Subject: Arm for unloading slit coils, about 40 a year

We build packing stations for steel slitting lines, and sell about 40 a year. Operators still lift narrow coils with a crane and a C-hook, which is slow and hard on fingers. We need a floor-mounted balanced manipulator arm with a lifting magnet, plus the turnstile on which the coils wait. One person must take an upright coil off the turnstile, turn it flat and lay it on a pallet.

The coils weigh up to 300 kg. They have a 508 mm bore, an outside diameter of 860 to 870 mm and a width of 50 to 90 mm, and they are often oily. The turnstile holds two of them on each of two sides.

The tool must reach at least 2 m from the column at every working height, over at least 300 degrees. It sets a flat coil's underside down anywhere from 150 mm to 1 m above the floor. Crane girders leave 4.5 m clear. Each footing must fit within 900 mm square, and arm and turnstile together may weigh 2 t without coils.

Our customers have dry air at 0.8 MPa and 400 V. If either fails, or someone hits the stop, the coil stays where it is. A burst hose must not let the tool run faster than 0.5 m/s. The grip must be good for three times the load in every position, oil included, and no single slip of the hand may release a coil in the air. EN 14238 applies.

This is a middle-priced machine: sturdy and easy to repair, not showy. Our works is a steel fabricator with a machine shop. At this volume we won't pay for foundry patterns or press tools, and we want controls bought in rather than developed.

## Design

**What 300 kg at the end of an arm asks**

The coil's width puts its centre well ahead of any tool that grips its face. With magnets 135 mm deep I get 400 mm from the tool's vertical axis, so the coil alone bends the wrist with 2.94 kN x 0.4 m = 1.2 kNm. That rules out hanging the tool from the arm on a rope: it would swing until the coil hung under the rope. I need a stiff arm down to the tool.

I choose 2,500 mm of reach: 1,200 mm of lifting arm, 160 mm to an elbow and 1,140 mm of forearm. At full reach the coil gives the column 2.94 kN x 2.9 m = 8.5 kNm. With my estimates for tool (257 kg), forearm and swivel (85 kg) and arms (230 kg) it comes to 18.2 kNm. A tube of 194 x 16 mm has a section modulus of 368,000 mm³, hence 49 MPa. It stands on a gusseted 30 mm plate, 800 mm square.

**Carrying the weight**

Two parallel arms, 300 mm apart in height, keep the elbow axis vertical. With one arm that axis would lean with the lift, and the forearm would run downhill. A swing of 35 degrees up and down gives 1,377 mm of lift.

The weight to balance is 642 kg at 1.2 m plus the arms, about 9.1 kNm. A counterweight 1 m behind the pivot would weigh some 930 kg, which breaks the 2 t limit, and it could not follow the change from empty tool to full coil. A servo drive needs gearing, a brake and control development for 40 machines. Air is there already, so one cylinder pulls down on a 420 mm tail of the upper arm. It needs 9.1 / 0.42 = 21.7 kN with the arms level, and about 22 a little lower. With a 200 mm bore and a 35 mm rod, 0.8 MPa gives 24.4 kN, and I count on 23 after friction. That margin is thin, and I come back to it.

A blocking valve sits directly in the cylinder's port, so no hose lies between it and the load. An overspeed valve beside it shuts at 0.5 m/s of the tool. A threaded rod with nuts sets the lowest position on site.

The arms are 200 x 120 x 6 mm hollow section with bored cross tubes. Their pivots turn on sealed bearings and 35 mm pins. Welded forks are never exact, so each arm enters with 3 mm to spare on either side, taken up by sleeves and shims from outside.

**Three axes that only a hand moves**

Slew, elbow and swivel have no motor. Each turns on two taper roller bearings. The slew spindle's lower seat, 120 mm with a 50 mm bore, sees 18.2 kNm, or 111 MPa. The elbow's 85 mm seat sees 8.3 kNm with the tool pointing outward, or 142 MPa. Both are 42CrMo4, with a yield near 500 MPa in the slew spindle's thick bar and 650 in the elbow's. They are welded right through into their flange or forearm, so they are preheated, then tempered and crack-tested before the seats are ground.

Parking brakes keep the balanced arm from drifting. An 80 mm air cylinder presses with 3.85 kN. Two pads at a friction of 0.4 drag with 3.1 kN, which at 165 mm radius holds 200 N at the wrist in slew. The elbow holds 320 N and the lift 450 N. Each caliper floats on two posts, so both pads press alike.

The magnet cable crosses slew and swivel outside, because a slip ring for 400 V pulses and safety signals costs more than the last degrees are worth. Both axes therefore have stops. The slew bracket strikes a polyurethane ring and leaves 332 degrees. The swivel's hook meets a collar steel on steel and leaves 333.

**Gripping an oily coil**

Plain electromagnets drop the coil in a power cut. Electro-permanent ones need current only to switch. Three stand at 120 degrees on a ring whose 510 mm bore passes over a turnstile beam. Each pulls 29 kN on its whole face. The coil's 181 mm of steel covers about 0.56 of the pole's length, so together they pull 49 kN on solid steel. With the coil flat that is 17 times the load; wound strip will give less.

Upright, only friction works. At 0.1 on oil it gives 4.9 kN, 1.7 times the load where three is asked. Bigger magnets would add weight at the worst place. Instead, a prong of 25 mm plate on the ring reaches 35 mm into the coil's eye, less than the narrowest coil's 50. With the load at the outer end of its seat, the root sees 2.94 kN x 156 mm on 6,670 mm³, or 69 MPa, a fifth of yield.

Two 100 mm cylinders behind the yoke's legs tilt the ring through 90 degrees. The coil asks 2.94 kN x 0.27 m = 0.8 kNm and the magnets and ring about 0.2 more. The cylinders give 1.4 kNm on their 121 mm lever. Check valves on their ports hold the tilt.

**Turnstile**

A drum with two 1,030 mm beams turns on two ball bearings round a fixed post. Two coils on one side give about 5.9 kN x 0.9 m = 5.3 kNm, or 21 MPa in the post. Brass strips carry the coils' bores, and a hand bolt locks every quarter turn.

**Making 40 a year**

Without patterns or press tools, nearly everything structural is laser-cut plate, sawn tube and turned bar, welded, with bearing seats bored after welding. Plates meet tubes in cut saddles, which locate them for the weld. Boxes and most covers are sheet steel. Only the fork's two covers are vacuum-formed ABS, with 3 degrees of draft. Valves, magnets, magnet controller and safety controller are bought.

Air goes up the hollow slew spindle to a rotary union. The pilot hoses follow the upper arm in conduit and pass through the elbow spindle. Release takes two hands, and a signal that the cylinder's own pressure has fallen to the empty tool's, so something else must already bear the coil.

Cups, lower cone and seal go into each housing on the bench. The head is then lowered on to the anchored column, the arms are pinned in, then cylinder, forearm and the finished tool. For service, grease nipples reach the taper bearings, and the pivot pins come out once covers and end washers are off.

**Check against the brief**

- 300 kg: not shown even standing still, as about 22 of 23 kN rests on estimated weights and friction. At full lifting speed I expect the supply to lose 0.05 MPa, about 1.5 kN, which eats the margin: 21.5 is left, a miss. The balancing cylinder needs a 220 mm bore, which even at 0.7 MPa gives 25.9 kN before friction; the tail must be checked for the stronger pull. To be tested.
- Coil sizes: met, the magnets span radii of 245 to 575 mm and the coils 254 to 435, and the prong's 35 mm stays inside a width of 50.
- Two coils a side: met, 2 x 90 = 180 mm on strips of 885.
- Reach of 2 m: met, 2,283 mm from the column's axis with the arms fully up or down.
- 300 degrees: the arm turns 332, but missed at low working heights, where the turnstile and its coils bar part of the circle. The turnstile must be anchored 3.25 m from the column's axis, with its beams across while the arm passes: its coils then start at 3.25 - 0.435 = 2.81 m, and the flat tool, 0.68 m from its axis to the foremost magnet, ends at 2.68. With a beam turned to the column, the inner coil's face lies 0.59 m out on it and the magnets' face 0.355 m ahead of the tool's axis, so the arm needs 3.25 - 0.59 - 0.355 = 2.31 m of its 2.5.
- Flat coil from 150 mm to 1 m: met, from the floor to 1,248 mm.
- 4.5 m clear: met, 4.01 m with the arms up.
- Footings: met, 800 and 810 mm of 900.
- 2 t: 1.5 to 1.7 t by estimate, to be weighed.
- Failure of air or power, stop, 0.5 m/s, two-handed release: provided for, to be tested. The overspeed valve takes time to shut, so it must be set below 0.5 m/s by what the tool gains meanwhile.
- Threefold grip: flat, 17 on solid steel; upright, the prong's root has 5 to yield, but its weld to the ring carries the same load and must still be worked out. To be tested on oily coils, as friction alone gives 1.7.
- One person: the controls are within one operator's reach, but the push that moves and stops the loaded arm must be worked out and measured.
- EN 14238: to be assessed. Price: not costed.

Three weak spots stay open. With the ring flat, a magnet comes within 32 mm of the handle's lower rail, so tilting also takes two hands. That doesn't guard a second person's, so the rail must move out to the 100 mm that EN ISO 13854 gives a hand. The swivel's stop has no buffer, and needs a polyurethane one like the slew's. A coil gripped with a gap above the prong can slip until it lands there, so the operator must draw the prong against the bore first. A sensor in the prong's seat must bar the grip until the bore bears on it, at the cost of one more input on the safety controller.

The model below doesn't have these changes yet, and its release waits for them.

design.py (build123d, millimetres) builds the pieces and their assembly, and ends with product, the parts list, where each made piece names the folder of its shop programs. Its other words: bodies: what moves as one, the first standing still; joins: how the copies of a body hold; joints: a tree, each at 0 in the pose drawn; after: joints that move first; stops: copies that meet at the end of a range; loops: pins that close a linkage; springs: their two ends; cables: drawn only; order: each copy with the way it comes from, and how far; show: about six seconds of the product at work; stands: false if it is held, hung or bolted down; mounted: what a wall, door or bench holds; bends: pressed aside as the other moves; yearly: how many are made in a year; spec: the ratings, loads, sizes and flows of such a product; drives: what moves each axis; tools: tool points with their payload; harnesses: wires and cables with their ends, holds and runs, cut to length. Part 1 of 6:

FILE: design.py
"""Air-balanced column manipulator for 300 kg with a tilting magnetic coil tool, and the coil turnstile that it unloads.

The turnstile is anchored on a plate of its own, in front of the column.
"""
import math

from build123d import *


# ---- Pose and travel, degrees
HEADING, RAISED, ELBOW_TURN, TOOL_TURN, TURNSTILE_HEADING = 43, 27, -66, 254, 56
LIFT_LIMIT, ELBOW_LIMIT, TILT = 35, 150, 90

# ---- Fits. Turned pieces are lists of (diameter, length); plates are lists of corners (x, y) or (x, y, radius).
SLIP, SNUG, TIGHT, WELD_GAP, WELD_CHAMFER = 0.04, 0.025, 0.04, 0.4, 4
GROOVE_ANGLE, ROOT_FACE, SEAL_LEAD = 40, 2, (1, 3)  # the bevel of a weld that goes right through, and the ramp that leads a shaft into its seal
CLEAR = {5: 5.5, 6: 6.6, 8: 9, 10: 11, 12: 13.5, 14: 15.5, 16: 16.5, 20: 25}
PITCH = {5: 0.8, 6: 1, 8: 1.25, 10: 1.5, 12: 1.75, 14: 2, 16: 2, 20: 2.5}
HEX = {6: (10, 4, 5.2), 8: (13, 5.3, 6.8), 10: (16, 6.4, 8.4), 12: (18, 7.5, 10.8), 14: (21, 8.8, 12.8), 16: (24, 10, 14.8), 20: (30, 12.5, 18)}  # flats, head, nut
PIN_SPRING = 0.1  # ISO 8752 spring pins open out to holes of H12
SINK = {8: 18, 10: 22.4}  # ISO 10642 countersinks
G12, G12_PITCH, SPOT_FACE = 20.96, 1.814, (28, 1.5)  # ISO 228 G1/2 port, with the flat for its sealing ring
AIR_D, AIR_BORE, LIFT_HOSE_D, LIFT_BORE = 16, 12, 20, 15  # the supply, and the way from the relay to the balancing cylinder
SHEET_NUT = 6.4  # the hole of an M5 clinch nut
SHEET, TIE_H, GROMMET_D, WIDE_GROMMET_D, MAINS_D, CABLE_D, CONDUIT_D = 2, 8, 24, 34, 9, 13, 25

# ---- Column
BASE, BASE_T, ANCHOR_PITCH, ANCHOR_TOP = 800, 30, 700, 70  # the anchors are bonded 170 deep, and drawn from the floor up
COLUMN_D = 194
# At full reach, 18.2 kNm is 49 MPa in the wall and its through weld to the flange, and 98 MPa in the base plate at a gusset's tip.
COLUMN_WALL, COLUMN_SOCKET = 16, 20
GUSSET, GUSSET_T = [(0, 0), (195, 0), (195, 15), (20, 280), (0, 280)], 12
FLANGE_Z, FLANGE_D, FLANGE_T, FLANGE_PCD, FLANGE_BOLTS, SPIGOT_D, SPIGOT_H = 1845, 295, 30, 260, 12, 184, 9
COLUMN_L = FLANGE_Z - FLANGE_T + COLUMN_SOCKET - BASE_T
INLET_Z, INLET_ANGLE, INLET_L, INLET_THREAD = 1750, 30, 75, (27, 18)  # unscrewed, the inlet draws the spindle hose out through its hole
GUIDE_EYE_AT, GUIDE_EYE_R = (-110, 1400), 28
COLUMN_TIES, COLUMN_BOND = [(-70, 800), (-70, 400), (180, 450)], (180, 840)  # angle and height

# ---- Magnet cabinet
CABINET_W, CABINET_H, CABINET_D, CABINET_LIP, CABINET_Z, DOOR_W, DOOR_H, DOOR_D = 500, 700, 222, 30, 1260, 488, 688, 23
ROOF_LIP, GASKET_W, GASKET_T, GASKET_INSET, DOOR_GAP = 15, 12, 6, 3, 4  # the foam lies on lips all round, and the door's rim squeezes it by a third
STRAP_W, STRAP_T, STRAP_R, STRAP_GAP, STRAP_EAR, STRAP_BOLT = 30, 5, 8, 2, 130, 117
RAIL, RAIL_Y, RAIL_BOLT = (50, 30, 3), 325, 200
CABINET_BACK = COLUMN_D / 2 + STRAP_T + RAIL[0]
DOOR_Z, DOOR_SWING = CABINET_D + DOOR_GAP + DOOR_D, 180
HINGE_Y, HINGE_W, HINGE_T, HINGE_SINK, HINGE_SCREWS, HINGE_REACH = 250, 50, 8, 3.5, 30, (-19, 12)  # the reach: from the pin to the screws in case and door
LEAF_T = HINGE_T + (CABINET_W - DOOR_W) / 2
LOCKS_AT, LOCK_D, LOCK_SCREWS, CAM_T = [(195, 200), (195, -200)], 22, 44, 3
PANEL_W, PANEL_H, PANEL_Z = 430, 666, SHEET + HEX[8][2]
CONTROLLER, CONTROLLER_Y, CONTROLLER_SCREWS = (280, 200, 120), 170, (240, 160)
DIN_Y, DIN_L, DIN_SCREWS, BREAKER_X, CONTACTORS_X, CONTACTOR = -90, 300, 270, -70, (55, 102), (45, 58, 60)
PANEL_EARTHS, FLOOR_EARTH, DOOR_EARTH, LUG_GAP = [(20, -200), (60, -200), (-150, -280), (140, -200)], (230, 150), (-190, -280), 1
GLANDS_X, GLAND_Z, GLAND_H, CABINET_BOND = (-60, 150), 100, 28, (0, 40)
SWITCH_AT, SWITCH_SCREWS = (-120, 130), 60

# ---- Slew axis
HUB_FLANGE_T, HUB_D, HUB_L, DISC_T, DISC_PCD, DISC_SCREWS = 22, 168, 147, 12, 152, 12
SLEW_DISC_D, SLEW_DISC_Z = 370, FLANGE_Z + HUB_FLANGE_T + HUB_L
SLEW_LOWER, SLEW_UPPER, SLEW_SEAL, SLEW_NUT = (120, 180, 38), (95, 170, 34.5), (135, 180, 15), (95, 125, 20)  # bore, outside, width
HOUSING_Z, HOUSING_BORE, FORK_Z, SLEW_UPPER_Z = 2036, COLUMN_D - 40, 2605, 2530
SLEW_ABUTMENT, HUB_COLLAR = (164, 8), (SPIGOT_D - 0.2, SPIGOT_H)  # the collar backs the weld, centres the hub on the column, and cannot pass its flange
DISC_PIN, DISC_PINS = (8, 24), 6  # they take the limiter's 3.5 kNm: 11 kN on the worst, which shears at 21
SLEW_NIPPLES = [(-25, 2572), (40, 2125)]  # angle and height
# At full reach, 18.2 kNm is 111 MPa in the lower seat, and 39 MPa at the hub's weld, which goes right through its flange.
# Both spindles are preheated; after welding they are tempered at 550 C and crack-tested, and only then are their seats ground.
# Slew, elbow and swivel are built like a wheel hub: cups, lower cone and seal go into the housing on the bench, and both cones are a push fit.
SLEW_SPINDLE = [HUB_COLLAR, (HUB_D, HUB_FLANGE_T + HUB_L), (SLEW_SEAL[0], HOUSING_Z + SLEW_SEAL[2] - SLEW_DISC_Z), (SLEW_LOWER[0] - SNUG, 40), (SLEW_UPPER[0], 467), (91.5, 5), (SLEW_NUT[0], 27)]
SLEW_BORE, SLEW_ROOT_R, SLEW_TAPER = 50, 2.5, 430
SLEW_SPINDLE_Z, SLEW_SPINDLE_L = FLANGE_Z - SPIGOT_H, sum(length for _, length in SLEW_SPINDLE)
UNION_PCD, UNION_W, UNION_H, UNION_CAP_T, CAP_SCREWS = 78, 40, 72, 3, (150, 150)
SLEW_BRAKE_ANGLE, SLEW_BRAKE_R, SLEW_STOP_ANGLE, SLEW_STOP_R = -95, 165, 205, 168

# ---- Parking brakes and limiters. At a friction of 0.4 the floating calipers hold 200 N at the wrist in slew, 320 N at the elbow and 450 N in lift.
PAD_D, PAD_T, PAD_GAP, BRAKE_STROKE, GUIDE_PLAY = 30, 5, 1.5, 3, 0.2
BRACKET_Z, BRACKET_T, BRACKET_W, BRACKET_NOSE, STRIKER_W = 16, 25, 80, (58, 66), 42
CALIPER_POSTS, CALIPER_POST_D, CALIPER_PLATE_T, CALIPER_SPRING = [(40, -16), (40, 16)], 20, 15, (26, 2, 40)  # the spring: outside, wire, free length
JAW_W, JAW_T, JAW_NOSE = 38, 12, (53, 60)
JAW_Z, SHOE_Z, CALIPER_Z = -DISC_T / 2 - PAD_GAP - PAD_T, DISC_T / 2 + BRAKE_STROKE + PAD_T, BRACKET_Z + BRACKET_T + CALIPER_PLATE_T
BRAKE, SWIVEL_BRAKE = (96, 64, 72, 20, 12), (77, 59, 56.5, 16, 10)  # ISO 21287, 80 x 10 and 63 x 10: width, length, screw pitch, rod, its thread
SWIVEL_BRACKET_Z, SWIVEL_BRACKET_T, ROD_STAND, SHOE_GUIDE_D, SHOE_GUIDE_SEAT = 47, 20, 8, 48, 40
BUMPER_D, BUMPER_BORE, BUMPER_H, BUMPER_COLLAR, BUMPER_GIVE = 52, 20, 28, (36, 3), 7  # the full load at 0.5 m/s strikes with 21 kN, 375 MPa in the post
LIFT_BRAKE_R, SECTOR_R, SECTOR_Y, LIFT_BRACKET_SCREWS = 175, (100, 193), -26, (52, 82)
SECTOR_LUG_R, SECTOR_LUG_T, SECTOR_SCREW_R, SECTOR_SCREW_STEP = 140, 10, 120, 30

# ---- Turning head
FORK_PLATE = (220, 370, 35)
FORK_BASE = FORK_Z + FORK_PLATE[2]
LOWER_Z, ARM_GAP = 2950, 300
UPPER_Z = LOWER_Z + ARM_GAP
UPRIGHT, UPRIGHT_T = [(100, 0), (100, 310, 400), (67, 680, 68), (-67, 680, 68), (-100, 310, 400), (-100, 0)], 25
UPRIGHT_HOLE = (-80, 245)
FORK_WEB_H, FORK_WEB_T, FORK_WEB_NOTCH = 166.5, 10, (42, 100)
COVER_SPACER, COVER_T, COVER_DRAFT, COVER_SCREWS = 35, 3.1, 3, [(-68, 24), (68, 24), (-30, 650), (30, 650)]
COVER_D = COVER_SPACER + COVER_T
FOOT, FOOT_Z = (295, 170, 40), 2060
ROCKER, LUG_T, LUG_H, EYE_W = (-232, 2160), 15, 110, 40
LUG_Y = EYE_W / 2 + 1
HEAD_BOX, HEAD_BOX_Y, HEAD_BOX_Z, SADDLE_PITCH, SADDLE_T, SADDLE_SCREWS = (360, 380, 160), 122, 2330, 330, 20, 140
BOX_LIP = 24
FILTER_AT, RESERVOIR_AT, BLOCK_AT, PORT_Z, UNIT_SCREWS = (30, 105), (-138, -25), (50, -115), 36, 40
ENTRY_X, CONDUIT_X, CONDUIT_Z, BRAKE_PORT_X, DRAIN_X, DRAIN_Z, GAUGE_D, BLOCK_GAUGE_X = 140, 90, 105, 20, -48, 110, 42, -25
HEAD_BOX_TIE, FOOT_TIE, FORK_TIE, PILOTS_Z = (130, 60), -280, -95, 76

# ---- Parallelogram
ARM_L, ARM, LINK_X = 1200, (200, 120, 6), 470
BOSS_D, LINK_BOSS_D, BOSS_L, RING_T, ARM_END = 114.3, 76.1, 230, 4, 19.5
BOSS_BORE, LINK_BOSS_BORE, SPACER_TUBE = BOSS_D - 50, LINK_BOSS_D - 20, (44, 36)
# An arm goes into its fork with 3 mm to spare each side. Sleeves come in from outside, and shims on their ends take up the weldment's width.
PIVOT_SLEEVE_D, SHIM_D, SHIM_T = 42, 52, 1
LINK_Y = BOSS_L / 2 + RING_T
CHEEK_Y = LINK_Y - SHIM_T
PIN_D, PIN_TAP, WASHER_D, WASHER_T, PIN_SHORT = 35, 15, 50, 8, 0.4
ARM_BEARING, LINK_BEARING = (PIN_D, 72, 28), (PIN_D, 62, 14)  # the worst arm bearing takes 43 kN of its static 85 at the proof load
BUSH = (PIN_D, 39, EYE_W)
LINK_W, CHEEK_T = 105, 15
TAIL_PIN, TAIL_BENDS, TAIL_T, TAIL_R, TAIL_EDGES, TAIL_EYE = (-420, -45), (-125, -300), LUG_T, 45, (-75, 69, 18), 31
TAIL_NOSE = [(75, TAIL_EDGES[1]), (360, -15), (360, -45), (220, TAIL_EDGES[0])]
STOP_PIN, STOP_GUIDE, STOP_Y, STOP_EYE_T, STOP_EYE_L, STOP_ROD_L, SWIVEL_PIN_D = (205, 12), (180, 2615), -140, 30, 90, 590, 40
STOP_BORE, STOP_HOLE, STOP_SEAT_D, STOP_SEAT = SWIVEL_PIN_D, 20.5, 36, 16
STOP_PAD, STOP_PAD_T = [(165, -30, 25), (260, -22, 60), (355, 5, 8), (345, 42, 8), (165, 46, 20)], 10
STOP_LUG = [(20, 0), (95, -25, 80), (215, -25, 32), (215, 45, 32), (FORK_PLATE[0] / 2, 35), (FORK_PLATE[0] / 2, 0)]
LOWER_TIES, UPPER_TIES = (80, 560, 880), (300, 680, 900)

# ---- Balancing cylinder, measured along its axis from the rocker pin
CYL_BORE, CYL_D, ROD_D, CYL_PLATE, CYL_PLATE_T, TIE_PITCH = 200, 210, 35, 225, 15, 184
CYL_FOOT, END_CAP_H, BARREL_L, ROD_CAP_H, CAP_SPIGOT, PISTON_H = 70, 20, 560, 32, 13, 40
BARREL_S = CYL_FOOT + CYL_PLATE_T + END_CAP_H
CYL_TOP = BARREL_S + BARREL_L + ROD_CAP_H
ROD_L, ROD_THREADS, ROD_EYE_R, ROD_EYE_L = 582, (54, 28), 36, 70
NUT_POCKET, NECK_SEAL, NECK_SEAT, BUFFER, BUFFER_SEAT = (50, 14), (20, 2.5), (26, 2), (60, 120, 25), (130, 18)
GUIDE_BUSH, ROD_SEAL, PISTON_SEAL, GUIDE_BAND = (ROD_D, 45, 25), (ROD_D, 45, 8), (185, CYL_BORE, 10), (197, CYL_BORE, 10)
GLAND_D, ROD_WIPER, ROD_FLATS = 60, (ROD_D, 43, 4), (30, 18)
ROD_GLAND = [(41, 2), ROD_WIPER[1:], (ROD_D + 0.3, 6), ROD_SEAL[1:]]  # from outside: the wiper's lip and groove, the land that backs the seal, its ISO 5597 groove
CAP_PORT = 16

# ---- Arm head and elbow, from the lower pivot
CHEEK = [(-70, -60, 35), (250, -60), (250, 180), (45, 368, 15), (-30, 368, 15), (-70, 325, 15)]
CHEEK_RIB, RIB_T, CHEEK_HOLE = [(28, 250), (204, 72), (204, -28), (40, -28), (40, -40), (216, -40), (216, 77), (36, 258)], 6, (228, 170)
DECK_X, DECK_T, DECK_Z, WEB_T = (72, 242), 20, (-60, 40), 8
HEAD_COVER_L, HEAD_COVER_SCREWS = 260, (25, 235)
HEAD_COVER_HOLES = [(x, side * (CHEEK_Y + CHEEK_T / 2)) for x in HEAD_COVER_SCREWS for side in (-1, 1)]
ELBOW_X, ELBOW_D, ELBOW_HOUSING_BORE, ELBOW_Z, ELBOW_L, ELBOW_UPPER_Z = 160, 135, 100, -119, 219, 45
ELBOW_LOWER, ELBOW_UPPER, ELBOW_SEAL, ELBOW_TOP_SEAL, ELBOW_NUT = (85, 120, 23), (70, 110, 25), (95, 120, 13), (60, 110, 13), (70, 92, 14)
# With the tool pointing outward, 8.3 kNm is 142 MPa in the lower seat, against a yield of 650.
ELBOW_SPINDLE = [(ELBOW_SEAL[0], 177), (ELBOW_LOWER[0] - SNUG, 25), (ELBOW_UPPER[0], 144), (66.5, 5), (ELBOW_NUT[0], 18), (ELBOW_TOP_SEAL[0], 14)]
ELBOW_BORE, ELBOW_ROOT_R, ELBOW_TAPER, ELBOW_ABUTMENT, ELBOW_NIPPLE = 35, 1.5, 122, (111, 6), (180, 78)
ELBOW_DISC_D, ELBOW_BRAKE_R, ELBOW_STOP_R, ELBOW_DISC_Z = 290, 120, 128, ELBOW_Z + 1
ELBOW_FLANGE, ELBOW_DISC_PCD, ELBOW_DISC_SCREWS = (180, 14), 160, 8

# ---- Forearm, from the elbow axis on its centre line
FOREARM, FOREARM_Z, FOREARM_L, KNEE, DROP, HEEL, HEEL_T = (120, 120, 8), -213, 1140, 200, 622, 62, 6
MITRE, KNEE_L = 22.5, KNEE * math.sqrt(2)
DROP_D, DROP_WALL, DROP_PLATE_T, WRIST_Z = 88.9, 8, 20, -957
FOREARM_TIES, DROP_TIE, CONDUIT_Y, CABLE_Y, TUBE_TIE_Z, TUBE_TIES = (130, 430, 740), 340, -18, 24, 200, (155, 200)
FITTING_SCREWS, FITTING_H, FITTING_L = 60, 50, 65

# ---- Tool swivel, from the wrist flange
WRIST_D, WRIST_T, WRIST_PCD, SWIVEL_FLANGE_T, SWIVEL_D, SWIVEL_L = 160, 15, 134, 26, 108, 146
SWIVEL_LOWER, SWIVEL_UPPER, SWIVEL_SEAL, SWIVEL_NUT = (50, 80, 20), (45, 75, 20), (58, 80, 8), (45, 65, 13)
SWIVEL_SEAT, WRIST_SPIGOT, SWIVEL_NIPPLE = 46, 4, (60, -66)
SWIVEL_SHAFT = [(50 - SLIP, 120), (58, 47), (50 - SNUG, 22), (48, 68), (45, 17), (42.5, 4), (45, 18)]
SWIVEL_DISC_D, SWIVEL_DISC_T, SWIVEL_DISC_PCD, SWIVEL_BRAKE_R, SWIVEL_BRAKE_ANGLE = 200, 8, 94, 82, 120
COLLAR_Z, COLLAR_H, COLLAR_D, COLLAR_LUG, COLLAR_SLIT, COLLAR_SCREWS = -130, 40, 124, (120, 27), 3, [(80, 10), (80, 30)]
# At 15 Nm on its screws the collar slips at 800 Nm, before the hook yields; a pin in a wide hole keeps it within 3 degrees of its place.
COLLAR_PIN, COLLAR_PIN_HOLE = (10, 20), 16
COLLAR_TURN = 30  # the lug is clamped clear of every heading that squares the tool to a coil beam
HOOK, HOOK_T = [(0, -235), (155, -235, 60), (155, -140, 50), (85, -92), (64, -92), (64, -115), (120, -155, 18), (120, -190, 18), (0, -190)], 20

# ---- Tool: x toward the coil
TOOL_HUB_D, TOOL_HUB_BORE, TOOL_HUB_Z, HUB_SOCKET, HUB_BOLTS, HUB_BOLT_HOLE = 75, 45, -185, 125, (-66, -98), 12.2
YOKE, YOKE_Z = (160, 684, 25), -380
YOKE_BOLTS, YOKE_SCREWS = [(55, 312), (55, -312)], [(55, 200), (55, -25)]  # they shut the threads for lifting eyes and hose clips
LEG, LEG_Y, LEG_X, LEG_LEAN, LEG_L, LEG_FOOT_T = (140, 40, 5), 270, 55, 9, 435, 15
TILT_AXIS, CRANK, CRANK_T, CRANK_NOSE, TILT_HUB_D, TILT_HUB_L = (130, -905), (-114, -90), 15, 18, 60, 88
# ISO 21287 cylinders, with the ISO 15552 MP4 eye and the ISO 8140 clevis; the tilt takes 199 mm of their stroke.
TILT_TOP, TILT_BORE, TILT_STROKE, TILT_BODY, TILT_ROD_D, TILT_SHUT = (-34, -405), 100, 205, 114, 25, 390
TILT_BODY_L, TILT_PISTON, TILT_EYE, TILT_EYE_W, TILT_PIN_D, CLEVIS_W, CRANK_PIN_D = TILT_STROKE + 67, 22, 41, 60, 20, 32, 16
CRANK_BUSH, LOCK_VALVE, LOCK_VALVE_S, LOCK_WINDOW = (CRANK_PIN_D, 18, CRANK_T), (30, 60, 44), 65, (70, 68, -479)
TILT_LUG_Y, TILT_LUG_T, PIN_HEAD = TILT_EYE_W / 2 + 0.5, 12, 5
TILT_STOPS, TILT_STOP_OUT, TILT_STOP_L, CONSENT_Z = (50, -42), 14, 40, -580  # the stop screws: ahead of the leg's middle, and below its foot
LEG_COVER_X, LEG_COVER_Z, LEG_COVER_FLANGE, LEG_SCREWS = -105, (-895, -384), 20, (25, 230, 415)
COIL_Z, RING_X, RING_D, RING_BORE, RING_RISE, CARRIER_T = -930, 205, 770, 510, 18, 15
MAGNET, MAGNET_R, MAGNET_BOLTS, MAGNET_BOLT_R, POLE_T, POLE_W, MAGNET_PLUG_R = (330, 135, 135), 410, (60, 80), 320, 6, 50, 440
TERMINAL_COVER, TERMINAL_COVER_R = (70, 84, 18), 535
PRONG_T, PRONG_H, PRONG_GAP, PRONG_LEG, PRONG_SHOULDER = 25, 40, 3, (70, 8), 5  # the leg: its length on the ring, and its height at the end
PRONG_REACH, PRONG_TIP, PRONG_RAMP = 35, 18, (12, 8)  # it stands out from the poles by less than the narrowest coil's width
SPLITTER_R, SPLITTER_ANGLE, SPLITTER_H, SPLITTER_SCREWS, RING_TIE_R, RING_TIES = 320, 116, 50, 76, 352, (148, 185, 40, -5)
SENSORS_AT, SENSOR_D, SENSOR_GAP = [(305, 143), (305, 68)], 24, 4  # radius and angle on the ring
TOOL_BOX, TOOL_BOX_X, BOX_BAR, BOX_BAR_Y, BOX_SCREWS = (300, 600, 100), -250, (360, 40, 10), 110, 200
WALL_SCREWS_Y, WALL_SCREW_X, WALL_SCREW_Z = (-235, -35, 115), -49, 85  # they shut the fixings for further valves
ISLAND_AT, JUNCTION_AT, SAFETY_AT, TOOL_ENTRY, SOCKET_Z = (0, 45), (20, -235), (-100, 0), (240, 48), 36
ISLAND_PORTS, CARRIER_SOCKET, PENDANT_HOLE, BRAKE_HOLE, TOOL_BOND = [(55, 150), (55, -150), (50, 240), (55, 60)], (62, -235), (-105, 260), (140, 75), (117, -BOX_BAR_Y)
HANDLE_D, HANDLE_WALL, HANDLE_R, HANDLE_Y, BAR_D, BAR_X = 25, 2.5, 55, 354.5, 16, -225
HANDLE = [(-20, YOKE_Z + HANDLE_D / 2), (-365, YOKE_Z + HANDLE_D / 2), (-365, -1045), (-55, -865)]
GRIP_D, GRIP_Z, BAR_SCREW_Z = 31, (-945, -850), -875
CONTROL_PLATE, CONTROL_Z, PENDANT_X, HAND_VALVE_X = (130, 70, 4), -810, 42, -42
YOKE_TIE = (0, -60)

# ---- Turnstile
TURNSTILE_AT = (465, -1590)
FLOOR_PLATE, STAND, STAND_ANCHORS = (810, 60, 8), (780, 90, 25), 630  # width, corner, thickness
STAND_TOP = FLOOR_PLATE[2] + STAND[2]
STAND_GUSSET, STAND_GUSSET_T = [(0, 0), (295, 0), (295, 20), (20, 495), (0, 495)], 15
POST_TOP, POST_CAP_D, POST_CAP_T, INDEX_T, INDEX_ARM = 615, 215, 15, 40, (400, 64)
POST_SCREW_Z, POST_SCREW_ANGLE = 598, 45
POST_WALL, POST_SPIGOT = 10, (170, 30)
JOURNAL_D, DRUM_D, DRUM_BORE, DRUM_Z, DRUM_L = 190, 267, 227, 700, 350
DRUM_BEARING, DRUM_RING = (JOURNAL_D, 240, 24), (208, JOURNAL_D + 0.5, 8)
JOURNAL_BORE, DRUM_CAP_T, DRUM_CAP_PCD = COLUMN_D - 40, 10, 172
BEAM_W, BEAM_T, BEAM_L, BEAM_TOP, BEAM_ROOT, BEAM_CHIN, BEAM_NOSE = 240, 8, 1030, 950, 728, (970, 778), 900
BEAM_FLANGE, BEAM_SLOPE, BEAM_R, FLANGE_START = 68, 30, 10, 140
BEAM_RIBS, BEAM_RIB, BEAM_LIP, BEAM_VENTS = (150, 375, 600, 825), (25, 10), (830, 10, 8), (220, 565, 930)
STRIP, STRIP_SCREWS, RISER = (885, 60, 15), (30, 235, 390, 590, 735, 860), (60, 60, 4)
LATCH_R, LATCH_D, LATCH_Z, LATCH_GUIDES, GUIDE_T, LATCH_LIFT, LATCH_HANDLE, LATCH_BEND = 168, 22, (655, 1035), (725, 895), 25, 50, 110, 35

# ---- Coils: outside, bore (the 20 inch mandrel), width
COIL, SLIT_COIL, SLIT_COILS_X = (870, 508, 90), (860, 508, 50), (540, 780)

UP, DOWN = (Align.CENTER, Align.CENTER, Align.MIN), (Align.CENTER, Align.CENTER, Align.MAX)
X, Y, Z = Vector(1, 0, 0), Vector(0, 1, 0), Vector(0, 0, 1)
CUT = Mode.SUBTRACT


# ======== Sketches and features that many pieces share
def sin(angle):
    return math.sin(math.radians(angle))


def cos(angle):
    return math.cos(math.radians(angle))


def tan(angle):
    return math.tan(math.radians(angle))


def slope(rise, run):
    return math.degrees(math.atan2(rise, run))


def polar(radius, angle):
    return radius * cos(angle), radius * sin(angle)


def circle_of(diameter, count, first=0):
    return [polar(diameter / 2, first + 360 * k / count) for k in range(count)]


def corners_of(length, width):
    return [(a * length / 2, b * width / 2) for a, b in ((1, 1), (-1, 1), (-1, -1), (1, -1))]


def either_side(centre, pitch):
    return [(centre[0] - pitch / 2, centre[1]), (centre[0] + pitch / 2, centre[1])]


def both_halves(corners):
    """An outline that is symmetric about x, from its corners on the +y side."""
    return [(x, -y, *radius) for x, y, *radius in corners] + corners[::-1]


def outline(corners):
    """A polygon; a third number rounds that corner."""
    with BuildSketch() as sketch:
        Polygon(*[corner[:2] for corner in corners], align=None)
        for x, y, radius in (corner for corner in corners if len(corner) > 2):
            fillet(sketch.vertices().sort_by_distance((x, y, 0))[0], radius)
    return sketch.sketch


def stepped(outside, inside=(), edge=0.5):
    """Half section of a turned piece that stands on z = 0, with a lead-in chamfer at each end and shoulder."""
    def side(steps, way):
        points, z, radii = [], 0, [way * d / 2 for d, _ in steps]
        for k, (r, (_, length)) in enumerate(zip(radii, steps)):
            low, high = (edge if r and all(r - other > 1.5 * edge for other in others) else 0 for others in (radii[:k], radii[k + 1:]))
            points += [(r - low, z), (r, z + low), (r, z + length - high), (r - high, z + length)]
            z += length
        return [(way * r, z) for r, z in dict.fromkeys(points)]
    return Plane.XZ * outline(side(outside, 1) + side(inside or [(0, sum(length for _, length in outside))], -1)[::-1])


def folded(path, thickness, radius):
    """Section of a sheet that is bent along a centre line."""
    points = [Vector(*point) for point in path]
    ways = [(b - a).normalized() for a, b in zip(points, points[1:])]
    sides = {1: [], -1: []}
    for point, before, after in zip(points, ways[:1] + ways, ways + ways[-1:]):
        shift, turn = Z.cross(before + after) * (thickness / 2 / (1 + before.dot(after))), before.cross(after).Z
        for hand, corners in sides.items():
            x, y, _ = point + shift * hand
            corners.append((x, y, radius + thickness * (turn * hand < 0)) if abs(turn) > 1e-6 else (x, y))
    return outline(sides[-1] + sides[1][::-1])


def hollow(width, height, wall):
    """EN 10219 hollow section."""
    with BuildSketch() as sketch:
        RectangleRounded(width, height, 2 * wall)
        RectangleRounded(width - 2 * wall, height - 2 * wall, wall, mode=CUT)
    return sketch.sketch


def peg(diameter, at, way, length, mode=Mode.ADD):
    add(Solid.make_cylinder(diameter / 2, length, Plane(Vector(*at), z_dir=way)), mode=mode)


def block(xs, ys, zs, mode=Mode.ADD):
    with Locations((min(xs), min(ys), min(zs))):
        Box(*(abs(b - a) for a, b in (xs, ys, zs)), align=Align.MIN, mode=mode)


def drill(diameter, spots, depth, face=Plane.XY):
    """Plain holes from a plane along its normal."""
    add([Solid.make_cylinder(diameter / 2, depth, face.shift_origin(face.from_local_coords(spot))) for spot in spots], mode=CUT)


def tap(size, spots, depth, face=Plane.XY, pitch=None):
    """Blind threads from a plane along its normal; the core hole goes three pitches deeper."""
    pitch = pitch or PITCH[size]
    drill(size, spots, depth, face)
    drill(size - pitch, spots, depth + 3 * pitch, face)


def face_at(origin, into, across):
    return Plane(origin, x_dir=across, z_dir=into)


def plate(corners, thickness, holes=()):
    with BuildPart() as piece:
        extrude(outline(corners), thickness, dir=Z)
        for diameter, spots in holes:
            drill(diameter, spots, thickness)
    return piece.part


def disc(diameter, bore, thickness, holes=()):
    with BuildPart() as piece:
        Cylinder(diameter / 2, thickness, align=UP)
        if bore:
            Hole(bore / 2)
        for size, spots in holes:
            drill(size, spots, thickness)
    return piece.part


def turned(outside, inside=(), edge=0.5):
    with BuildPart() as piece:
        revolve(stepped(outside, inside, edge), Axis.Z)
    return piece.part


def seal_ramp(steps, land):
    """Eases the upper end of the step numbered land, which runs in a seal."""
    radius, top, (rise, run) = steps[land][0] / 2, sum(length for _, length in steps[:land + 1]), SEAL_LEAD
    revolve(Plane.XZ * outline([(radius, top - run), (radius, top), (radius - rise, top)]), Axis.Z, mode=CUT)


def spindle(steps, bore, seat, root, taper):
    """A hollow stub axle. The step numbered seat takes the lower bearing: it rises from a fillet, and tapers away to the next."""
    (diameter, length), (upper, _), shoulder = steps[seat], steps[seat + 1], sum(length for _, length in steps[:seat])
    with BuildPart() as piece:
        revolve(stepped(steps, [(bore, sum(length for _, length in steps))]), Axis.Z)
        fillet(piece.edges().filter_by(GeomType.CIRCLE).sort_by_distance((diameter / 2, 0, shoulder))[0], root)
        start = shoulder + length - 0.5
        revolve(Plane.XZ * outline([(upper / 2, start), (diameter / 2, start), (upper / 2, start + taper)]), Axis.Z)
        seal_ramp(steps, seat - 1)
    return piece.part


def tray(length, width, height, lip=0):
    """A folded pan on z = 0; the two walls at the ends of its length may turn in as lips."""
    with BuildPart() as piece:
        x, y, low, top = (length - SHEET) / 2, (width - SHEET) / 2, SHEET / 2, height - SHEET / 2
        wall = [(x, low), (x, top), (length / 2 - lip, top)] if lip else [(x, low), (x, height)]
        extrude(Plane.XZ * folded([(-a, b) for a, b in wall[::-1]] + wall, SHEET, SHEET), width / 2 - 2 * SHEET, both=True)
        extrude(Plane.YZ * folded([(-y, height), (-y, low), (y, low), (y, height)], SHEET, SHEET), length / 2 - 2 * SHEET, both=True)
        for side in (-1, 1):
            block((-length / 2, length / 2), (side * (y - low), side * (y + low)), (3 * SHEET, height))
            block((side * (x - low), side * (x + low)), (low + WELD_GAP - y, y - low - WELD_GAP), (3 * SHEET, height - 3 * SHEET * bool(lip)))
    return piece.part


def lid_screws(box):
    return corners_of(box[0] - 2 * BOX_LIP + 18, box[1] - 80)


def pin(diameter, length):
    with BuildPart() as piece:
        revolve(stepped([(diameter - SLIP, length)], edge=1), Axis.Z)
        tap(10, [(0, 0)], PIN_TAP)
        tap(10, [(0, 0)], PIN_TAP, face_at((0, 0, length), -Z, X))
    return piece.part


# ======== Where the links stand
FLIP, SIDE, ACROSS = Rot(180, 0, 0), Rot(90, 0, 0), Location(Plane.YZ)  # a plate face down, upright along x, upright along y
FLOOR = Location()
HEAD = Rot(0, 0, HEADING)
UPPER, LOWER = (HEAD * Pos(0, 0, z) * Rot(0, -RAISED, 0) for z in (UPPER_Z, LOWER_Z))
LINKS, ARM_HEAD = (LOWER * Pos(x, 0, 0) * Rot(0, RAISED, 0) for x in (LINK_X, ARM_L))
ELBOW = ARM_HEAD * Pos(ELBOW_X, 0, 0)
FORE = ELBOW * Pos(0, 0, FOREARM_Z) * Rot(0, 0, ELBOW_TURN)
SLANT = FORE * Pos(FOREARM_L - KNEE / 2, 0, -KNEE / 2) * Rot(0, 45, 0)
PLUMB = FORE * Pos(FOREARM_L, 0, 0) * Rot(0, 90, 0)
WRIST = FORE * Pos(FOREARM_L, 0, WRIST_Z)
TOOL = WRIST * Rot(0, 0, TOOL_TURN)
LEGS = [TOOL * Pos(LEG_X, y, YOKE_Z) * Rot(0, 90 - LEG_LEAN, 0) for y in (LEG_Y, -LEG_Y)]
TILTS = [TOOL * Pos(TILT_AXIS[0], y, TILT_AXIS[1]) for y in (LEG_Y, -LEG_Y)]
CARRIER = TOOL * Pos(RING_X, 0, COIL_Z) * ACROSS
MAGNETS = [CARRIER * Rot(0, 0, angle) * Pos(0, 0, CARRIER_T) for angle in (90, 210, 330)]
SPLITTER = CARRIER * Rot(0, 0, SPLITTER_ANGLE) * Pos(SPLITTER_R, 0, 0) * FLIP
VALVE_BOX = TOOL * Pos(TOOL_BOX_X, 0, YOKE_Z + YOKE[2] + BOX_BAR[2])
CONTROLS = TOOL * Location(face_at((BAR_X, HANDLE_Y - BAR_D / 2, CONTROL_Z), Y, -X))
HANDLE_RAKE = slope(HANDLE[3][1] - HANDLE[2][1], HANDLE[3][0] - HANDLE[2][0])
HANDLE_SCREW = (HANDLE[3][0] - 20 * cos(HANDLE_RAKE), HANDLE[3][1] - 20 * sin(HANDLE_RAKE))
BAR_FOOT = HANDLE[2][1] + (BAR_X - HANDLE[2][0]) * tan(HANDLE_RAKE) + HANDLE_D / 2 / cos(HANDLE_RAKE)
AIR_BOX = HEAD * Location(face_at((0, HEAD_BOX_Y, HEAD_BOX_Z), Y, -X))
CABINET = Location(face_at((-CABINET_BACK, 0, CABINET_Z), -X, -Y))
PANEL = CABINET * Pos(0, 0, PANEL_Z + SHEET)
HINGES = [CABINET * Pos(-CABINET_W / 2 - HINGE_T, y, CABINET_D + DOOR_GAP / 2) for y in (HINGE_Y, -HINGE_Y)]
CASE_SCREWS, LEAF_SCREWS = ([spot for y in (HINGE_Y, -HINGE_Y) for spot in either_side((y, CABINET_D + DOOR_GAP / 2 + z), HINGE_SCREWS)] for z in HINGE_REACH)
LOCKS = [CABINET * Pos(*spot, DOOR_Z) for spot in LOCKS_AT]
SWITCH = CABINET * Location(face_at((-CABINET_W / 2, *SWITCH_AT), -X, Y))
INLET = Rot(0, 0, INLET_ANGLE) * Pos(COLUMN_D / 2, 0, INLET_Z) * ACROSS
UNION = Pos(0, 0, SLEW_SPINDLE_Z + SLEW_SPINDLE_L)
COLLAR = WRIST * Rot(0, 0, COLLAR_TURN) * Pos(0, 0, COLLAR_Z)
BRAKES = [HEAD * Rot(0, 0, SLEW_BRAKE_ANGLE) * Pos(SLEW_BRAKE_R, 0, SLEW_DISC_Z + DISC_T / 2),
          FORE * Pos(-ELBOW_BRAKE_R, 0, ELBOW_DISC_Z + DISC_T / 2 - FOREARM_Z) * Rot(0, 180, 0), HEAD * Location(face_at((0, SECTOR_Y, LOWER_Z - LIFT_BRAKE_R), Y, -Z)),
          TOOL * Rot(0, 0, SWIVEL_BRAKE_ANGLE) * Pos(SWIVEL_BRAKE_R, 0, DISC_T / 2 - SWIVEL_L - SWIVEL_DISC_T) * FLIP]
CALIPERS = BRAKES[:3]  # the swivel's brake has one pad only
SECTOR = LOWER * Pos(0, SECTOR_Y + DISC_T / 2, 0) * SIDE
SECTOR_SCREWS = [polar(SECTOR_SCREW_R, k * SECTOR_SCREW_STEP - 90) for k in (-1, 0, 1)]
FORK_WEB_HOLES = [(SECTOR_Y + BRACKET_Z + BRACKET_T / 2, LOWER_Z - LIFT_BRAKE_R - x - FORK_BASE) for x in LIFT_BRACKET_SCREWS]
TURNSTILE = Pos(*TURNSTILE_AT) * Rot(0, 0, TURNSTILE_HEADING)
BEAMS = [TURNSTILE, TURNSTILE * Rot(0, 0, 180)]
BEAM_RISE = slope(BEAM_CHIN[1] - BEAM_ROOT, BEAM_CHIN[0])
BEAM_START = math.sqrt((DRUM_D / 2) ** 2 - (BEAM_W / 2 - BEAM_T) ** 2)
BROW = face_at((*CHEEK[2], 0), Z.cross(Vector(*CHEEK[3][:2]) - Vector(*CHEEK[2])), Vector(*CHEEK[3][:2]) - Vector(*CHEEK[2]))  # a cheek's slanted edge


def on_arm(point, pivot_z, raised=RAISED):
    return point[0] * cos(raised) - point[1] * sin(raised), pivot_z + point[0] * sin(raised) + point[1] * cos(raised)


def strut(a, b, y=0):
    """A frame at a whose z points to b; both are (x, z)."""
    return Pos(a[0], y, a[1]) * Rot(0, slope(b[0] - a[0], b[1] - a[1]), 0)


def shoulder(hand):
    """The sloping top of a coil beam's side, at the inner end of its wear strip, midway across the width."""
    return Pos(FLANGE_START, hand * (BEAM_W - BEAM_T) / 2, BEAM_TOP) * Rot(-hand * BEAM_SLOPE, 0, 0) * Pos(0, -hand * 26, BEAM_T / 2)


CYLINDER = HEAD * strut(ROCKER, on_arm(TAIL_PIN, UPPER_Z))
CYL_L = math.dist(ROCKER, on_arm(TAIL_PIN, UPPER_Z))
ROD_CAP, ROD_EYE = CYLINDER * Pos(0, 0, CYL_TOP + CYL_PLATE_T) * FLIP, CYLINDER * Pos(0, 0, CYL_L)
PISTON = ROD_EYE * Pos(0, 0, -ROD_EYE_L - ROD_L - PISTON_H)
BLOCKING_VALVE = CYLINDER * Pos(0, SPOT_FACE[1] - CYL_D / 2, CYL_TOP - CAP_PORT) * SIDE
STOP_ROD = HEAD * strut(STOP_GUIDE, on_arm(STOP_PIN, LOWER_Z), STOP_Y)
STOP_NOW, STOP_LOW = (math.dist(STOP_GUIDE, on_arm(STOP_PIN, LOWER_Z, angle)) for angle in (RAISED, -LIFT_LIMIT))
STOP_EYE = STOP_ROD * Pos(0, 0, STOP_NOW)
CRANK_PIN = (TILT_AXIS[0] + CRANK[0], TILT_AXIS[1] + CRANK[1])
LEG_SOLE = Pos(LEG_X - TILT_AXIS[0], YOKE_Z - TILT_AXIS[1]) * Rot(0, 0, LEG_LEAN) * Pos(0, -LEG_L - LEG_FOOT_T)  # the foot's underside, in side view from the tilt axis
TILTERS, TILTER_L = [TOOL * strut(TILT_TOP, CRANK_PIN, y) for y in (LEG_Y, -LEG_Y)], math.dist(TILT_TOP, CRANK_PIN)
SLEW_TOUCH, ELBOW_TOUCH = (math.degrees(math.asin(((STRIKER_W + BUMPER_D) / 2 - BUMPER_GIVE) / r)) for r in (SLEW_STOP_R, ELBOW_STOP_R))
ELBOW_STOPS = [polar(ELBOW_STOP_R, side * (180 - ELBOW_LIMIT - ELBOW_TOUCH)) for side in (1, -1)]
ELBOW_FOOT = ELBOW_Z + ELBOW_SEAL[2] - ELBOW_SPINDLE[0][1] - FOREARM_Z
FITTINGS = [FORE * Pos(0, 0, ELBOW_FOOT) * FLIP, VALVE_BOX * Location(face_at((TOOL_BOX[0] / 2, *TOOL_ENTRY), X, -Y))]
AIR_BOX_HOLES = [face_at((ENTRY_X, HEAD_BOX[1] / 2, PORT_Z), -Y, X), face_at((BRAKE_PORT_X, -HEAD_BOX[1] / 2, PORT_Z), Y, X), face_at((DRAIN_X, -HEAD_BOX[1] / 2, DRAIN_Z), Y, X)]
PILOTS_HOLE = face_at((HEAD_BOX[0] / 2, BLOCK_AT[1], PILOTS_Z), -X, Y)
WIDE_HOLES = [face_at((CONDUIT_X, HEAD_BOX[1] / 2, CONDUIT_Z), -Y, X), face_at((HEAD_BOX[0] / 2, BLOCK_AT[1], PORT_Z), -X, Y)]
WALL_SCREWS = [*(face_at((TOOL_BOX[0] / 2, y, WALL_SCREW_Z), -X, Y) for y in WALL_SCREWS_Y), face_at((WALL_SCREW_X, TOOL_BOX[1] / 2, WALL_SCREW_Z), -Y, X)]
DISC_PIN_HOLES = circle_of(DISC_PCD, DISC_PINS, 180 / DISC_SCREWS)
COLLAR_PIN_R = COLLAR_D / 2 - 1 - COLLAR_PIN[1]
CONSENT_FACE = face_at((LEG_COVER_X, 0, CONSENT_Z), -X, Y)
CONSENT = TOOL * Pos(0, LEG_Y, 0) * Location(CONSENT_FACE)


# ======== Column
def make_base_plate():
    return plate([(*c, 10) for c in corners_of(BASE, BASE)], BASE_T, [(CLEAR[20], corners_of(ANCHOR_PITCH, ANCHOR_PITCH)), (60, [(0, 0)])])


def make_gusset():
    return plate(GUSSET, GUSSET_T)


def make_column():
    with BuildPart() as piece:
        Cylinder(COLUMN_D / 2, COLUMN_L, align=UP)
        Hole(COLUMN_D / 2 - COLUMN_WALL)
        for size, (angle, z) in [(INLET_THREAD[0], (INLET_ANGLE, INLET_Z)), (8, GUIDE_EYE_AT), (6, COLUMN_BOND), *((5, tie) for tie in COLUMN_TIES)]:
            peg(size, (0, 0, z - BASE_T), Vector(*polar(1, angle)), COLUMN_D, CUT)
    return piece.part


def flange(inside):
    """Its first bore takes a tube or shaft, and is bevelled from z = 0 for the weld; the other end is the joint face."""
    (bore, socket), thickness = inside[0], sum(length for _, length in inside)
    depth = socket - ROOT_FACE
    with BuildPart() as piece:
        revolve(stepped([(FLANGE_D, thickness)], inside, 1), Axis.Z)
        Cone(bore / 2 + depth * tan(GROOVE_ANGLE), bore / 2, depth, align=UP, mode=CUT)
        drill(CLEAR[14], circle_of(FLANGE_PCD, FLANGE_BOLTS), thickness)
    return piece.part


def make_column_flange():
    return flange([(COLUMN_D + WELD_GAP, COLUMN_SOCKET), (SPIGOT_D, FLANGE_T - COLUMN_SOCKET)])


# ======== Magnet cabinet
def make_strap():
    """A little less than half a ring: a pair grips the column with a gap left between their ears."""
    with BuildPart() as piece:
        with BuildSketch() as section:
            Circle(COLUMN_D / 2 + STRAP_T)
            Rectangle(2 * (STRAP_GAP + STRAP_T), 2 * STRAP_EAR)
            Circle(COLUMN_D / 2, mode=CUT)
            split(bisect_by=Plane.YZ.offset(STRAP_GAP))
            for x, radius in ((STRAP_GAP + STRAP_T, STRAP_R), (STRAP_GAP, STRAP_R + STRAP_T)):
                fillet([v for v in section.vertices() if abs(v.X - x) < 0.01 and abs(v.Y) < COLUMN_D / 2 + STRAP_T], radius)
        extrude(amount=STRAP_W / 2, both=True)
        drill(CLEAR[6], either_side((0, 0), 2 * STRAP_BOLT), STRAP_GAP + STRAP_T, Plane.YZ)
    return piece.part


def make_cabinet_rail():
    with BuildPart() as piece:
        extrude(Plane.YZ * hollow(RAIL[1], RAIL[0], RAIL[2]), CABINET_W / 2, both=True)
        with Locations(*either_side((0, 0), 2 * RAIL_BOLT)):
            Hole(CLEAR[8] / 2)
    return piece.part


def make_cabinet_shell():
    with BuildPart() as piece:
        x, top = (CABINET_W - SHEET) / 2, CABINET_D - SHEET / 2
        wall = [(x, SHEET / 2), (x, top), (CABINET_W / 2 - CABINET_LIP, top)]
        extrude(Plane.XZ * folded([(-a, b) for a, b in wall[::-1]] + wall, SHEET, SHEET), CABINET_H / 2 - SHEET, both=True)
        drill(CLEAR[8], corners_of(2 * RAIL_BOLT, 2 * RAIL_Y), SHEET)
        drill(SHEET_NUT, CASE_SCREWS, SHEET, Plane.YZ.offset(-CABINET_W / 2))
        side = face_at((-CABINET_W / 2, *SWITCH_AT), X, Y)
        drill(45, [(0, 0)], SHEET, side)
        drill(SHEET_NUT, either_side((0, 0), SWITCH_SCREWS), SHEET, side)
    return piece.part


def make_cabinet_roof():
    """Its lip lies flush between the shell's two; seams and reliefs are welded shut and dressed, so that the gasket has one face all round."""
    front, half = CABINET_D / 2, CABINET_W / 2 - CABINET_LIP - WELD_GAP
    with BuildPart() as piece:
        extrude(outline([(*c, 2 * SHEET) for c in corners_of(CABINET_W, CABINET_D)]), SHEET)
        block((-half - SHEET, half + SHEET), (front - 3 * SHEET, front), (0, SHEET), CUT)
        extrude(Plane.YZ * folded([(0, SHEET / 2), (front - SHEET / 2, SHEET / 2), (front - SHEET / 2, ROOF_LIP)], SHEET, SHEET), half, both=True)
    return piece.part


def make_cabinet_floor():
    with BuildPart() as piece:
        add(make_cabinet_roof())
        drill(20.5, [(-x, GLAND_Z - CABINET_D / 2) for x in GLANDS_X], SHEET)
        drill(6, [(-x, z - CABINET_D / 2) for x, z in (FLOOR_EARTH, CABINET_BOND)], SHEET)
    return piece.part


def make_cabinet_door():
    with BuildPart() as piece:
        add(tray(DOOR_W, DOOR_H, DOOR_D))
        drill(CLEAR[5], [(y, DOOR_Z - z) for y, z in LEAF_SCREWS], SHEET, Plane.YZ.offset(-DOOR_W / 2))
        drill(LOCK_D + 0.5, LOCKS_AT, SHEET)
        drill(CLEAR[5], [(x, y + side * LOCK_SCREWS / 2) for x, y in LOCKS_AT for side in (1, -1)], SHEET)
        drill(6, [(DOOR_EARTH[0], -DOOR_EARTH[1])], SHEET)
    return piece.part


def make_door_gasket():
    width, height = CABINET_W - 2 * GASKET_INSET, CABINET_H - 2 * GASKET_INSET
    with BuildPart() as piece:
        Box(width, height, GASKET_T, align=UP)
        Box(width - 2 * GASKET_W, height - 2 * GASKET_W, GASKET_T, align=UP, mode=CUT)
    return piece.part


def make_mounting_panel():
    return plate([(*c, 5) for c in corners_of(PANEL_W, PANEL_H)], SHEET, [
        (CLEAR[8], corners_of(2 * RAIL_BOLT, 2 * RAIL_Y)), (6, PANEL_EARTHS), (SHEET_NUT, either_side((0, DIN_Y), DIN_SCREWS)),
        (CLEAR[5], [(x, y + CONTROLLER_Y) for x, y in corners_of(*CONTROLLER_SCREWS)])])


# ======== Slew axis
def make_hub_flange():
    return flange([(HUB_D + WELD_GAP, HUB_FLANGE_T)])


def make_slew_spindle():
    with BuildPart() as piece:
        add(spindle(SLEW_SPINDLE, SLEW_BORE, 3, SLEW_ROOT_R, SLEW_TAPER))
        tap(6, circle_of(UNION_PCD, 4), 14, face_at((0, 0, SLEW_SPINDLE_L), -Z, X))
        hub_face = face_at((0, 0, SLEW_DISC_Z - SLEW_SPINDLE_Z), -Z, X)
        tap(8, circle_of(DISC_PCD, DISC_SCREWS), 16, hub_face)
        drill(DISC_PIN[0] + PIN_SPRING, [(x, -y) for x, y in DISC_PIN_HOLES], DISC_PIN[1] - DISC_T + 1, hub_face)
    return piece.part

def make_slew_disc():
    return disc(SLEW_DISC_D, SLEW_SEAL[0] + 0.5, DISC_T, [
        (CLEAR[8], circle_of(DISC_PCD, DISC_SCREWS)), (DISC_PIN[0] + PIN_SPRING, DISC_PIN_HOLES), (CLEAR[16], [polar(SLEW_STOP_R, SLEW_STOP_ANGLE)])])


def make_head_tube():
    seat, upper = SLEW_SEAL[2] + SLEW_LOWER[2], SLEW_UPPER_Z - HOUSING_Z
    inside = [(SLEW_LOWER[1] - TIGHT, seat), SLEW_ABUTMENT, (HOUSING_BORE, upper - seat - SLEW_ABUTMENT[1]), (SLEW_UPPER[1] - TIGHT, FORK_Z - SLEW_UPPER_Z)]
    with BuildPart() as piece:
        revolve(stepped([(COLUMN_D, FORK_Z - HOUSING_Z)], inside, 1), Axis.Z)
        for angle, z in SLEW_NIPPLES:
            peg(6, (0, 0, z - HOUSING_Z), Vector(*polar(1, angle)), COLUMN_D, CUT)
    return piece.part


def make_union_cap():
    """Shuts the head's tube, and turns the rotary union by its square."""
    with BuildPart() as piece:
        extrude(outline([(*c, 15) for c in corners_of(178, 190)]), UNION_CAP_T)
        Box(UNION_W + 0.6, UNION_W + 0.6, UNION_CAP_T, align=UP, mode=CUT)
        drill(CLEAR[6], corners_of(*CAP_SCREWS), UNION_CAP_T)
    return piece.part


# ======== Turning head
def make_fork_plate():
    with BuildPart() as piece:
        extrude(outline([(*c, 5) for c in corners_of(*FORK_PLATE[:2])]), FORK_PLATE[2])
        Hole(SLEW_UPPER[1] / 2 + 2)
        tap(6, corners_of(*CAP_SCREWS), 12, face_at((0, 0, FORK_PLATE[2]), -Z, X))
        tap(5, [(0, 0)], 8, face_at((FORK_TIE, FORK_PLATE[1] / 2, FORK_PLATE[2] / 2), -Y, X))
    return piece.part


def make_fork_upright():
    with BuildPart() as piece:
        extrude(outline(UPRIGHT), UPRIGHT_T)
        drill(PIVOT_SLEEVE_D, [(0, LOWER_Z - FORK_BASE), (0, UPPER_Z - FORK_BASE)], UPRIGHT_T)
        drill(CLEAR[12], [UPRIGHT_HOLE], UPRIGHT_T)
        tap(5, COVER_SCREWS, 8)
        tap(5, COVER_SCREWS, 8, face_at((0, 0, UPRIGHT_T), -Z, -X))
        drill(5 - PITCH[5], COVER_SCREWS, UPRIGHT_T)
    return piece.part


def make_fork_web():
    """Braces the uprights; its top edge, notched for the cable, is the lower arm's last stop."""
    half = [(CHEEK_Y, 0), (CHEEK_Y, FORK_WEB_H), (FORK_WEB_NOTCH[0], FORK_WEB_H, 5), (*FORK_WEB_NOTCH, 20)]
    return plate(half + [(-y, *rest) for y, *rest in half[::-1]], FORK_WEB_T, [(CLEAR[8], FORK_WEB_HOLES)])


def fork_cover_form(wall, below):
    """The cover's outside, or with a wall its inside."""
    with BuildPart() as form:
        for z in (-below, COVER_D - wall):
            with BuildSketch(Plane.XY.offset(z)):
                add(outline([c if len(c) > 2 else (c[0], 1, 12) for c in UPRIGHT]))
                if wall or z:
                    offset(amount=-wall - z * tan(COVER_DRAFT))
        loft(ruled=True)
        fillet(form.edges().group_by(Axis.Z)[-1], 8 - wall)
    return form.part


def make_fork_cover():
    with BuildPart() as piece:
        add(fork_cover_form(0, -0.2))
        add(fork_cover_form(COVER_T, 1), mode=CUT)
        drill(CLEAR[5], COVER_SCREWS, COVER_D)
    return piece.part


def make_foot_plate():
    with BuildPart() as piece:
        length, width, thickness = FOOT
        extrude(outline([(-length, -width / 2, 10), (-65, -width / 2), (-65, width / 2), (-length, width / 2, 10)]), thickness)
        drill(COLUMN_D + WELD_GAP, [(0, 0)], thickness)
        tap(5, [(0, 0)], 8, face_at((FOOT_TIE, width / 2, thickness / 2), -Y, X))
    return piece.part


def make_rocker_lug():
    front, rear = -math.sqrt((COLUMN_D / 2) ** 2 - LUG_Y ** 2), ROCKER[0] - 58
    return plate([(rear, 0), (front, 0), (front, LUG_H), (rear, LUG_H, 50)], LUG_T, [(PIN_D, [(ROCKER[0], ROCKER[1] - FOOT_Z - FOOT[2])])])


def make_box_saddle():
    with BuildPart() as piece:
        extrude(outline([(-90, 60), (90, 60), (90, HEAD_BOX_Y), (-90, HEAD_BOX_Y)]), SADDLE_T)
        Hole((COLUMN_D + WELD_GAP) / 2)
        tap(8, either_side((0, 0), SADDLE_SCREWS), 17, face_at((0, HEAD_BOX_Y, SADDLE_T / 2), -Y, X))
    return piece.part


def make_stop_lug():
    return plate(STOP_LUG, CHEEK_T, [(STOP_BORE, [(STOP_GUIDE[0], STOP_GUIDE[1] - FORK_Z)])])


def make_air_box():
    with BuildPart() as piece:
        add(tray(*HEAD_BOX, BOX_LIP))
        drill(CLEAR[8], corners_of(SADDLE_SCREWS, SADDLE_PITCH), SHEET)
        drill(CLEAR[5], [spot for unit in (FILTER_AT, RESERVOIR_AT, BLOCK_AT) for spot in either_side(unit, UNIT_SCREWS)], SHEET)
        for wall in (*AIR_BOX_HOLES, PILOTS_HOLE):
            drill(GROMMET_D, [(0, 0)], SHEET, wall)
        for wall in WIDE_HOLES:
            drill(WIDE_GROMMET_D, [(0, 0)], SHEET, wall)
        drill(SHEET_NUT, [(0, 0)], SHEET, face_at((HEAD_BOX[0] / 2, *HEAD_BOX_TIE), -X, Y))
        drill(SHEET_NUT, lid_screws(HEAD_BOX), SHEET, Plane.XY.offset(HEAD_BOX[2] - SHEET))
    return piece.part


def make_air_box_lid():
    gauges = [FILTER_AT, (BLOCK_AT[0] + BLOCK_GAUGE_X, BLOCK_AT[1])]
    return plate([(*c, 3) for c in corners_of(*HEAD_BOX[:2])], SHEET, [(CLEAR[5], lid_screws(HEAD_BOX)), (GAUGE_D + 3, gauges)])


# ======== Brakes: x outward from the axis, z from the middle of the disc toward the cylinder
def brake_bracket(root, holes=()):
    """Guides the shoe and the caliper's two posts, and strikes the limiters with its flanks; root is the outline that ties it to its link."""
    nose, width = BRACKET_NOSE
    half = [(-27, STRIKER_W / 2), (20, STRIKER_W / 2, 6), (29, width / 2, 6), (nose, width / 2, 8)]
    with BuildPart() as piece:
        for corners in (both_halves(half), root):
            extrude(outline(corners), BRACKET_T, dir=Z)
        for diameter, spots in ((PAD_D + GUIDE_PLAY, [(0, 0)]), (CALIPER_POST_D, CALIPER_POSTS), *holes):
            drill(diameter, spots, BRACKET_T)
    return piece.part


def saddled_bracket(radius, tube):
    heel = round(math.sqrt(tube ** 2 - (BRACKET_W - 14) ** 2) / 2) - radius
    return brake_bracket(both_halves([(heel, BRACKET_W / 2), (-56, BRACKET_W / 2, 10), (-27, STRIKER_W / 2)]), [(tube + WELD_GAP, [(-radius, 0)])])


def make_slew_brake_bracket():
    return saddled_bracket(SLEW_BRAKE_R, COLUMN_D)


def make_elbow_brake_bracket():
    return saddled_bracket(ELBOW_BRAKE_R, ELBOW_SEAL[0])


def make_lift_brake_bracket():
    web, (top, bottom) = FORK_WEB_T - UPRIGHT[0][0], LIFT_BRACKET_SCREWS
    with BuildPart() as piece:
        add(brake_bracket([(-10, -STRIKER_W / 2), (top - 12, web), (bottom + 12, web), (bottom + 12, web + 25), (BRACKET_NOSE[0], -STRIKER_W / 2)]))
        tap(8, [(x, 0) for x in LIFT_BRACKET_SCREWS], 17, face_at((0, web, BRACKET_T / 2), Y, X))
    return piece.part


def sector(inner, outer):
    with BuildSketch() as sketch:
        add(outline([(0, 0), *(polar(2 * outer, side * (LIFT_LIMIT + 7) - 90) for side in (-1, 1))]))
        Circle(outer, mode=Mode.INTERSECT)
        Circle(inner, mode=CUT)
    return sketch.sketch


def make_sector_lug():
    """Hangs from the lower arm's boss."""
    with BuildPart() as piece:
        with BuildSketch():
            add(sector((BOSS_D + WELD_GAP) / 2, SECTOR_LUG_R))
            Rectangle(SECTOR_LUG_R, ARM[1], align=(Align.MIN, Align.CENTER), mode=CUT)
        extrude(amount=SECTOR_LUG_T)
        drill(CLEAR[8], SECTOR_SCREWS, SECTOR_LUG_T)
    return piece.part


def make_brake_sector():
    """Screwed to its lug, it runs through the lift brake."""
    with BuildPart() as piece:
        extrude(sector(*SECTOR_R), DISC_T)
        drill(8, SECTOR_SCREWS, DISC_T)
    return piece.part


def make_tool_brake_bracket():
    half, pitch = BRACKET_W / 2, SWIVEL_BRAKE[2]
    return plate(both_halves([(-58, half), (half, half, 6)]), SWIVEL_BRACKET_T, [
        (TOOL_HUB_D + WELD_GAP, [(-SWIVEL_BRAKE_R, 0)]), (SHOE_GUIDE_SEAT, [(0, 0)]), (CLEAR[8], corners_of(pitch, pitch))])


def make_shoe_guide():
    """Takes the swivel brake's drag off the rod: it holds the braking shoe over 40 mm, from 10 mm off the disc."""
    outside = [(SHOE_GUIDE_D, SWIVEL_BRACKET_Z - BRACKET_Z), (SHOE_GUIDE_SEAT + 1.5 * TIGHT, SWIVEL_BRACKET_T - 1)]
    return turned(outside, [(PAD_D + GUIDE_PLAY, sum(length for _, length in outside))])


def make_caliper_plate():
    """Carries the cylinder. Plate, posts and jaw slide as one, so that both pads press alike."""
    half, pitch = BRAKE[0] / 2, BRAKE[2]
    with BuildPart() as piece:
        add(plate(both_halves([(-half, half, 8), (BRACKET_NOSE[0], half, 8)]), CALIPER_PLATE_T, [(PAD_D + 2, [(0, 0)]), (8, corners_of(pitch, pitch))]))
        with Locations(*[(x, y, CALIPER_PLATE_T) for x, y in CALIPER_POSTS]):
            CounterSinkHole(CLEAR[10] / 2, SINK[10] / 2, counter_sink_angle=90)
    return piece.part


def make_caliper_post():
    length = BRACKET_Z + BRACKET_T - JAW_Z
    with BuildPart() as piece:
        revolve(stepped([(CALIPER_POST_D - GUIDE_PLAY, length)]), Axis.Z)
        Hole(CLEAR[10] / 2)
    return piece.part


def make_caliper_jaw():
    nose, width = JAW_NOSE
    return plate(both_halves([(-18, JAW_W / 2, 8), (15, JAW_W / 2, 6), (27, width / 2, 6), (nose, width / 2, 13)]), JAW_T, [(10, CALIPER_POSTS)])


def make_caliper_spring():
    outside, wire, _ = CALIPER_SPRING
    return disc(outside, outside - 2 * wire, BRACKET_Z - JAW_Z)


def shoe(cylinder_z, thread):
    return turned([(PAD_D, cylinder_z - ROD_STAND - SHOE_Z), (thread - 2.5, 3), (thread, 11)])
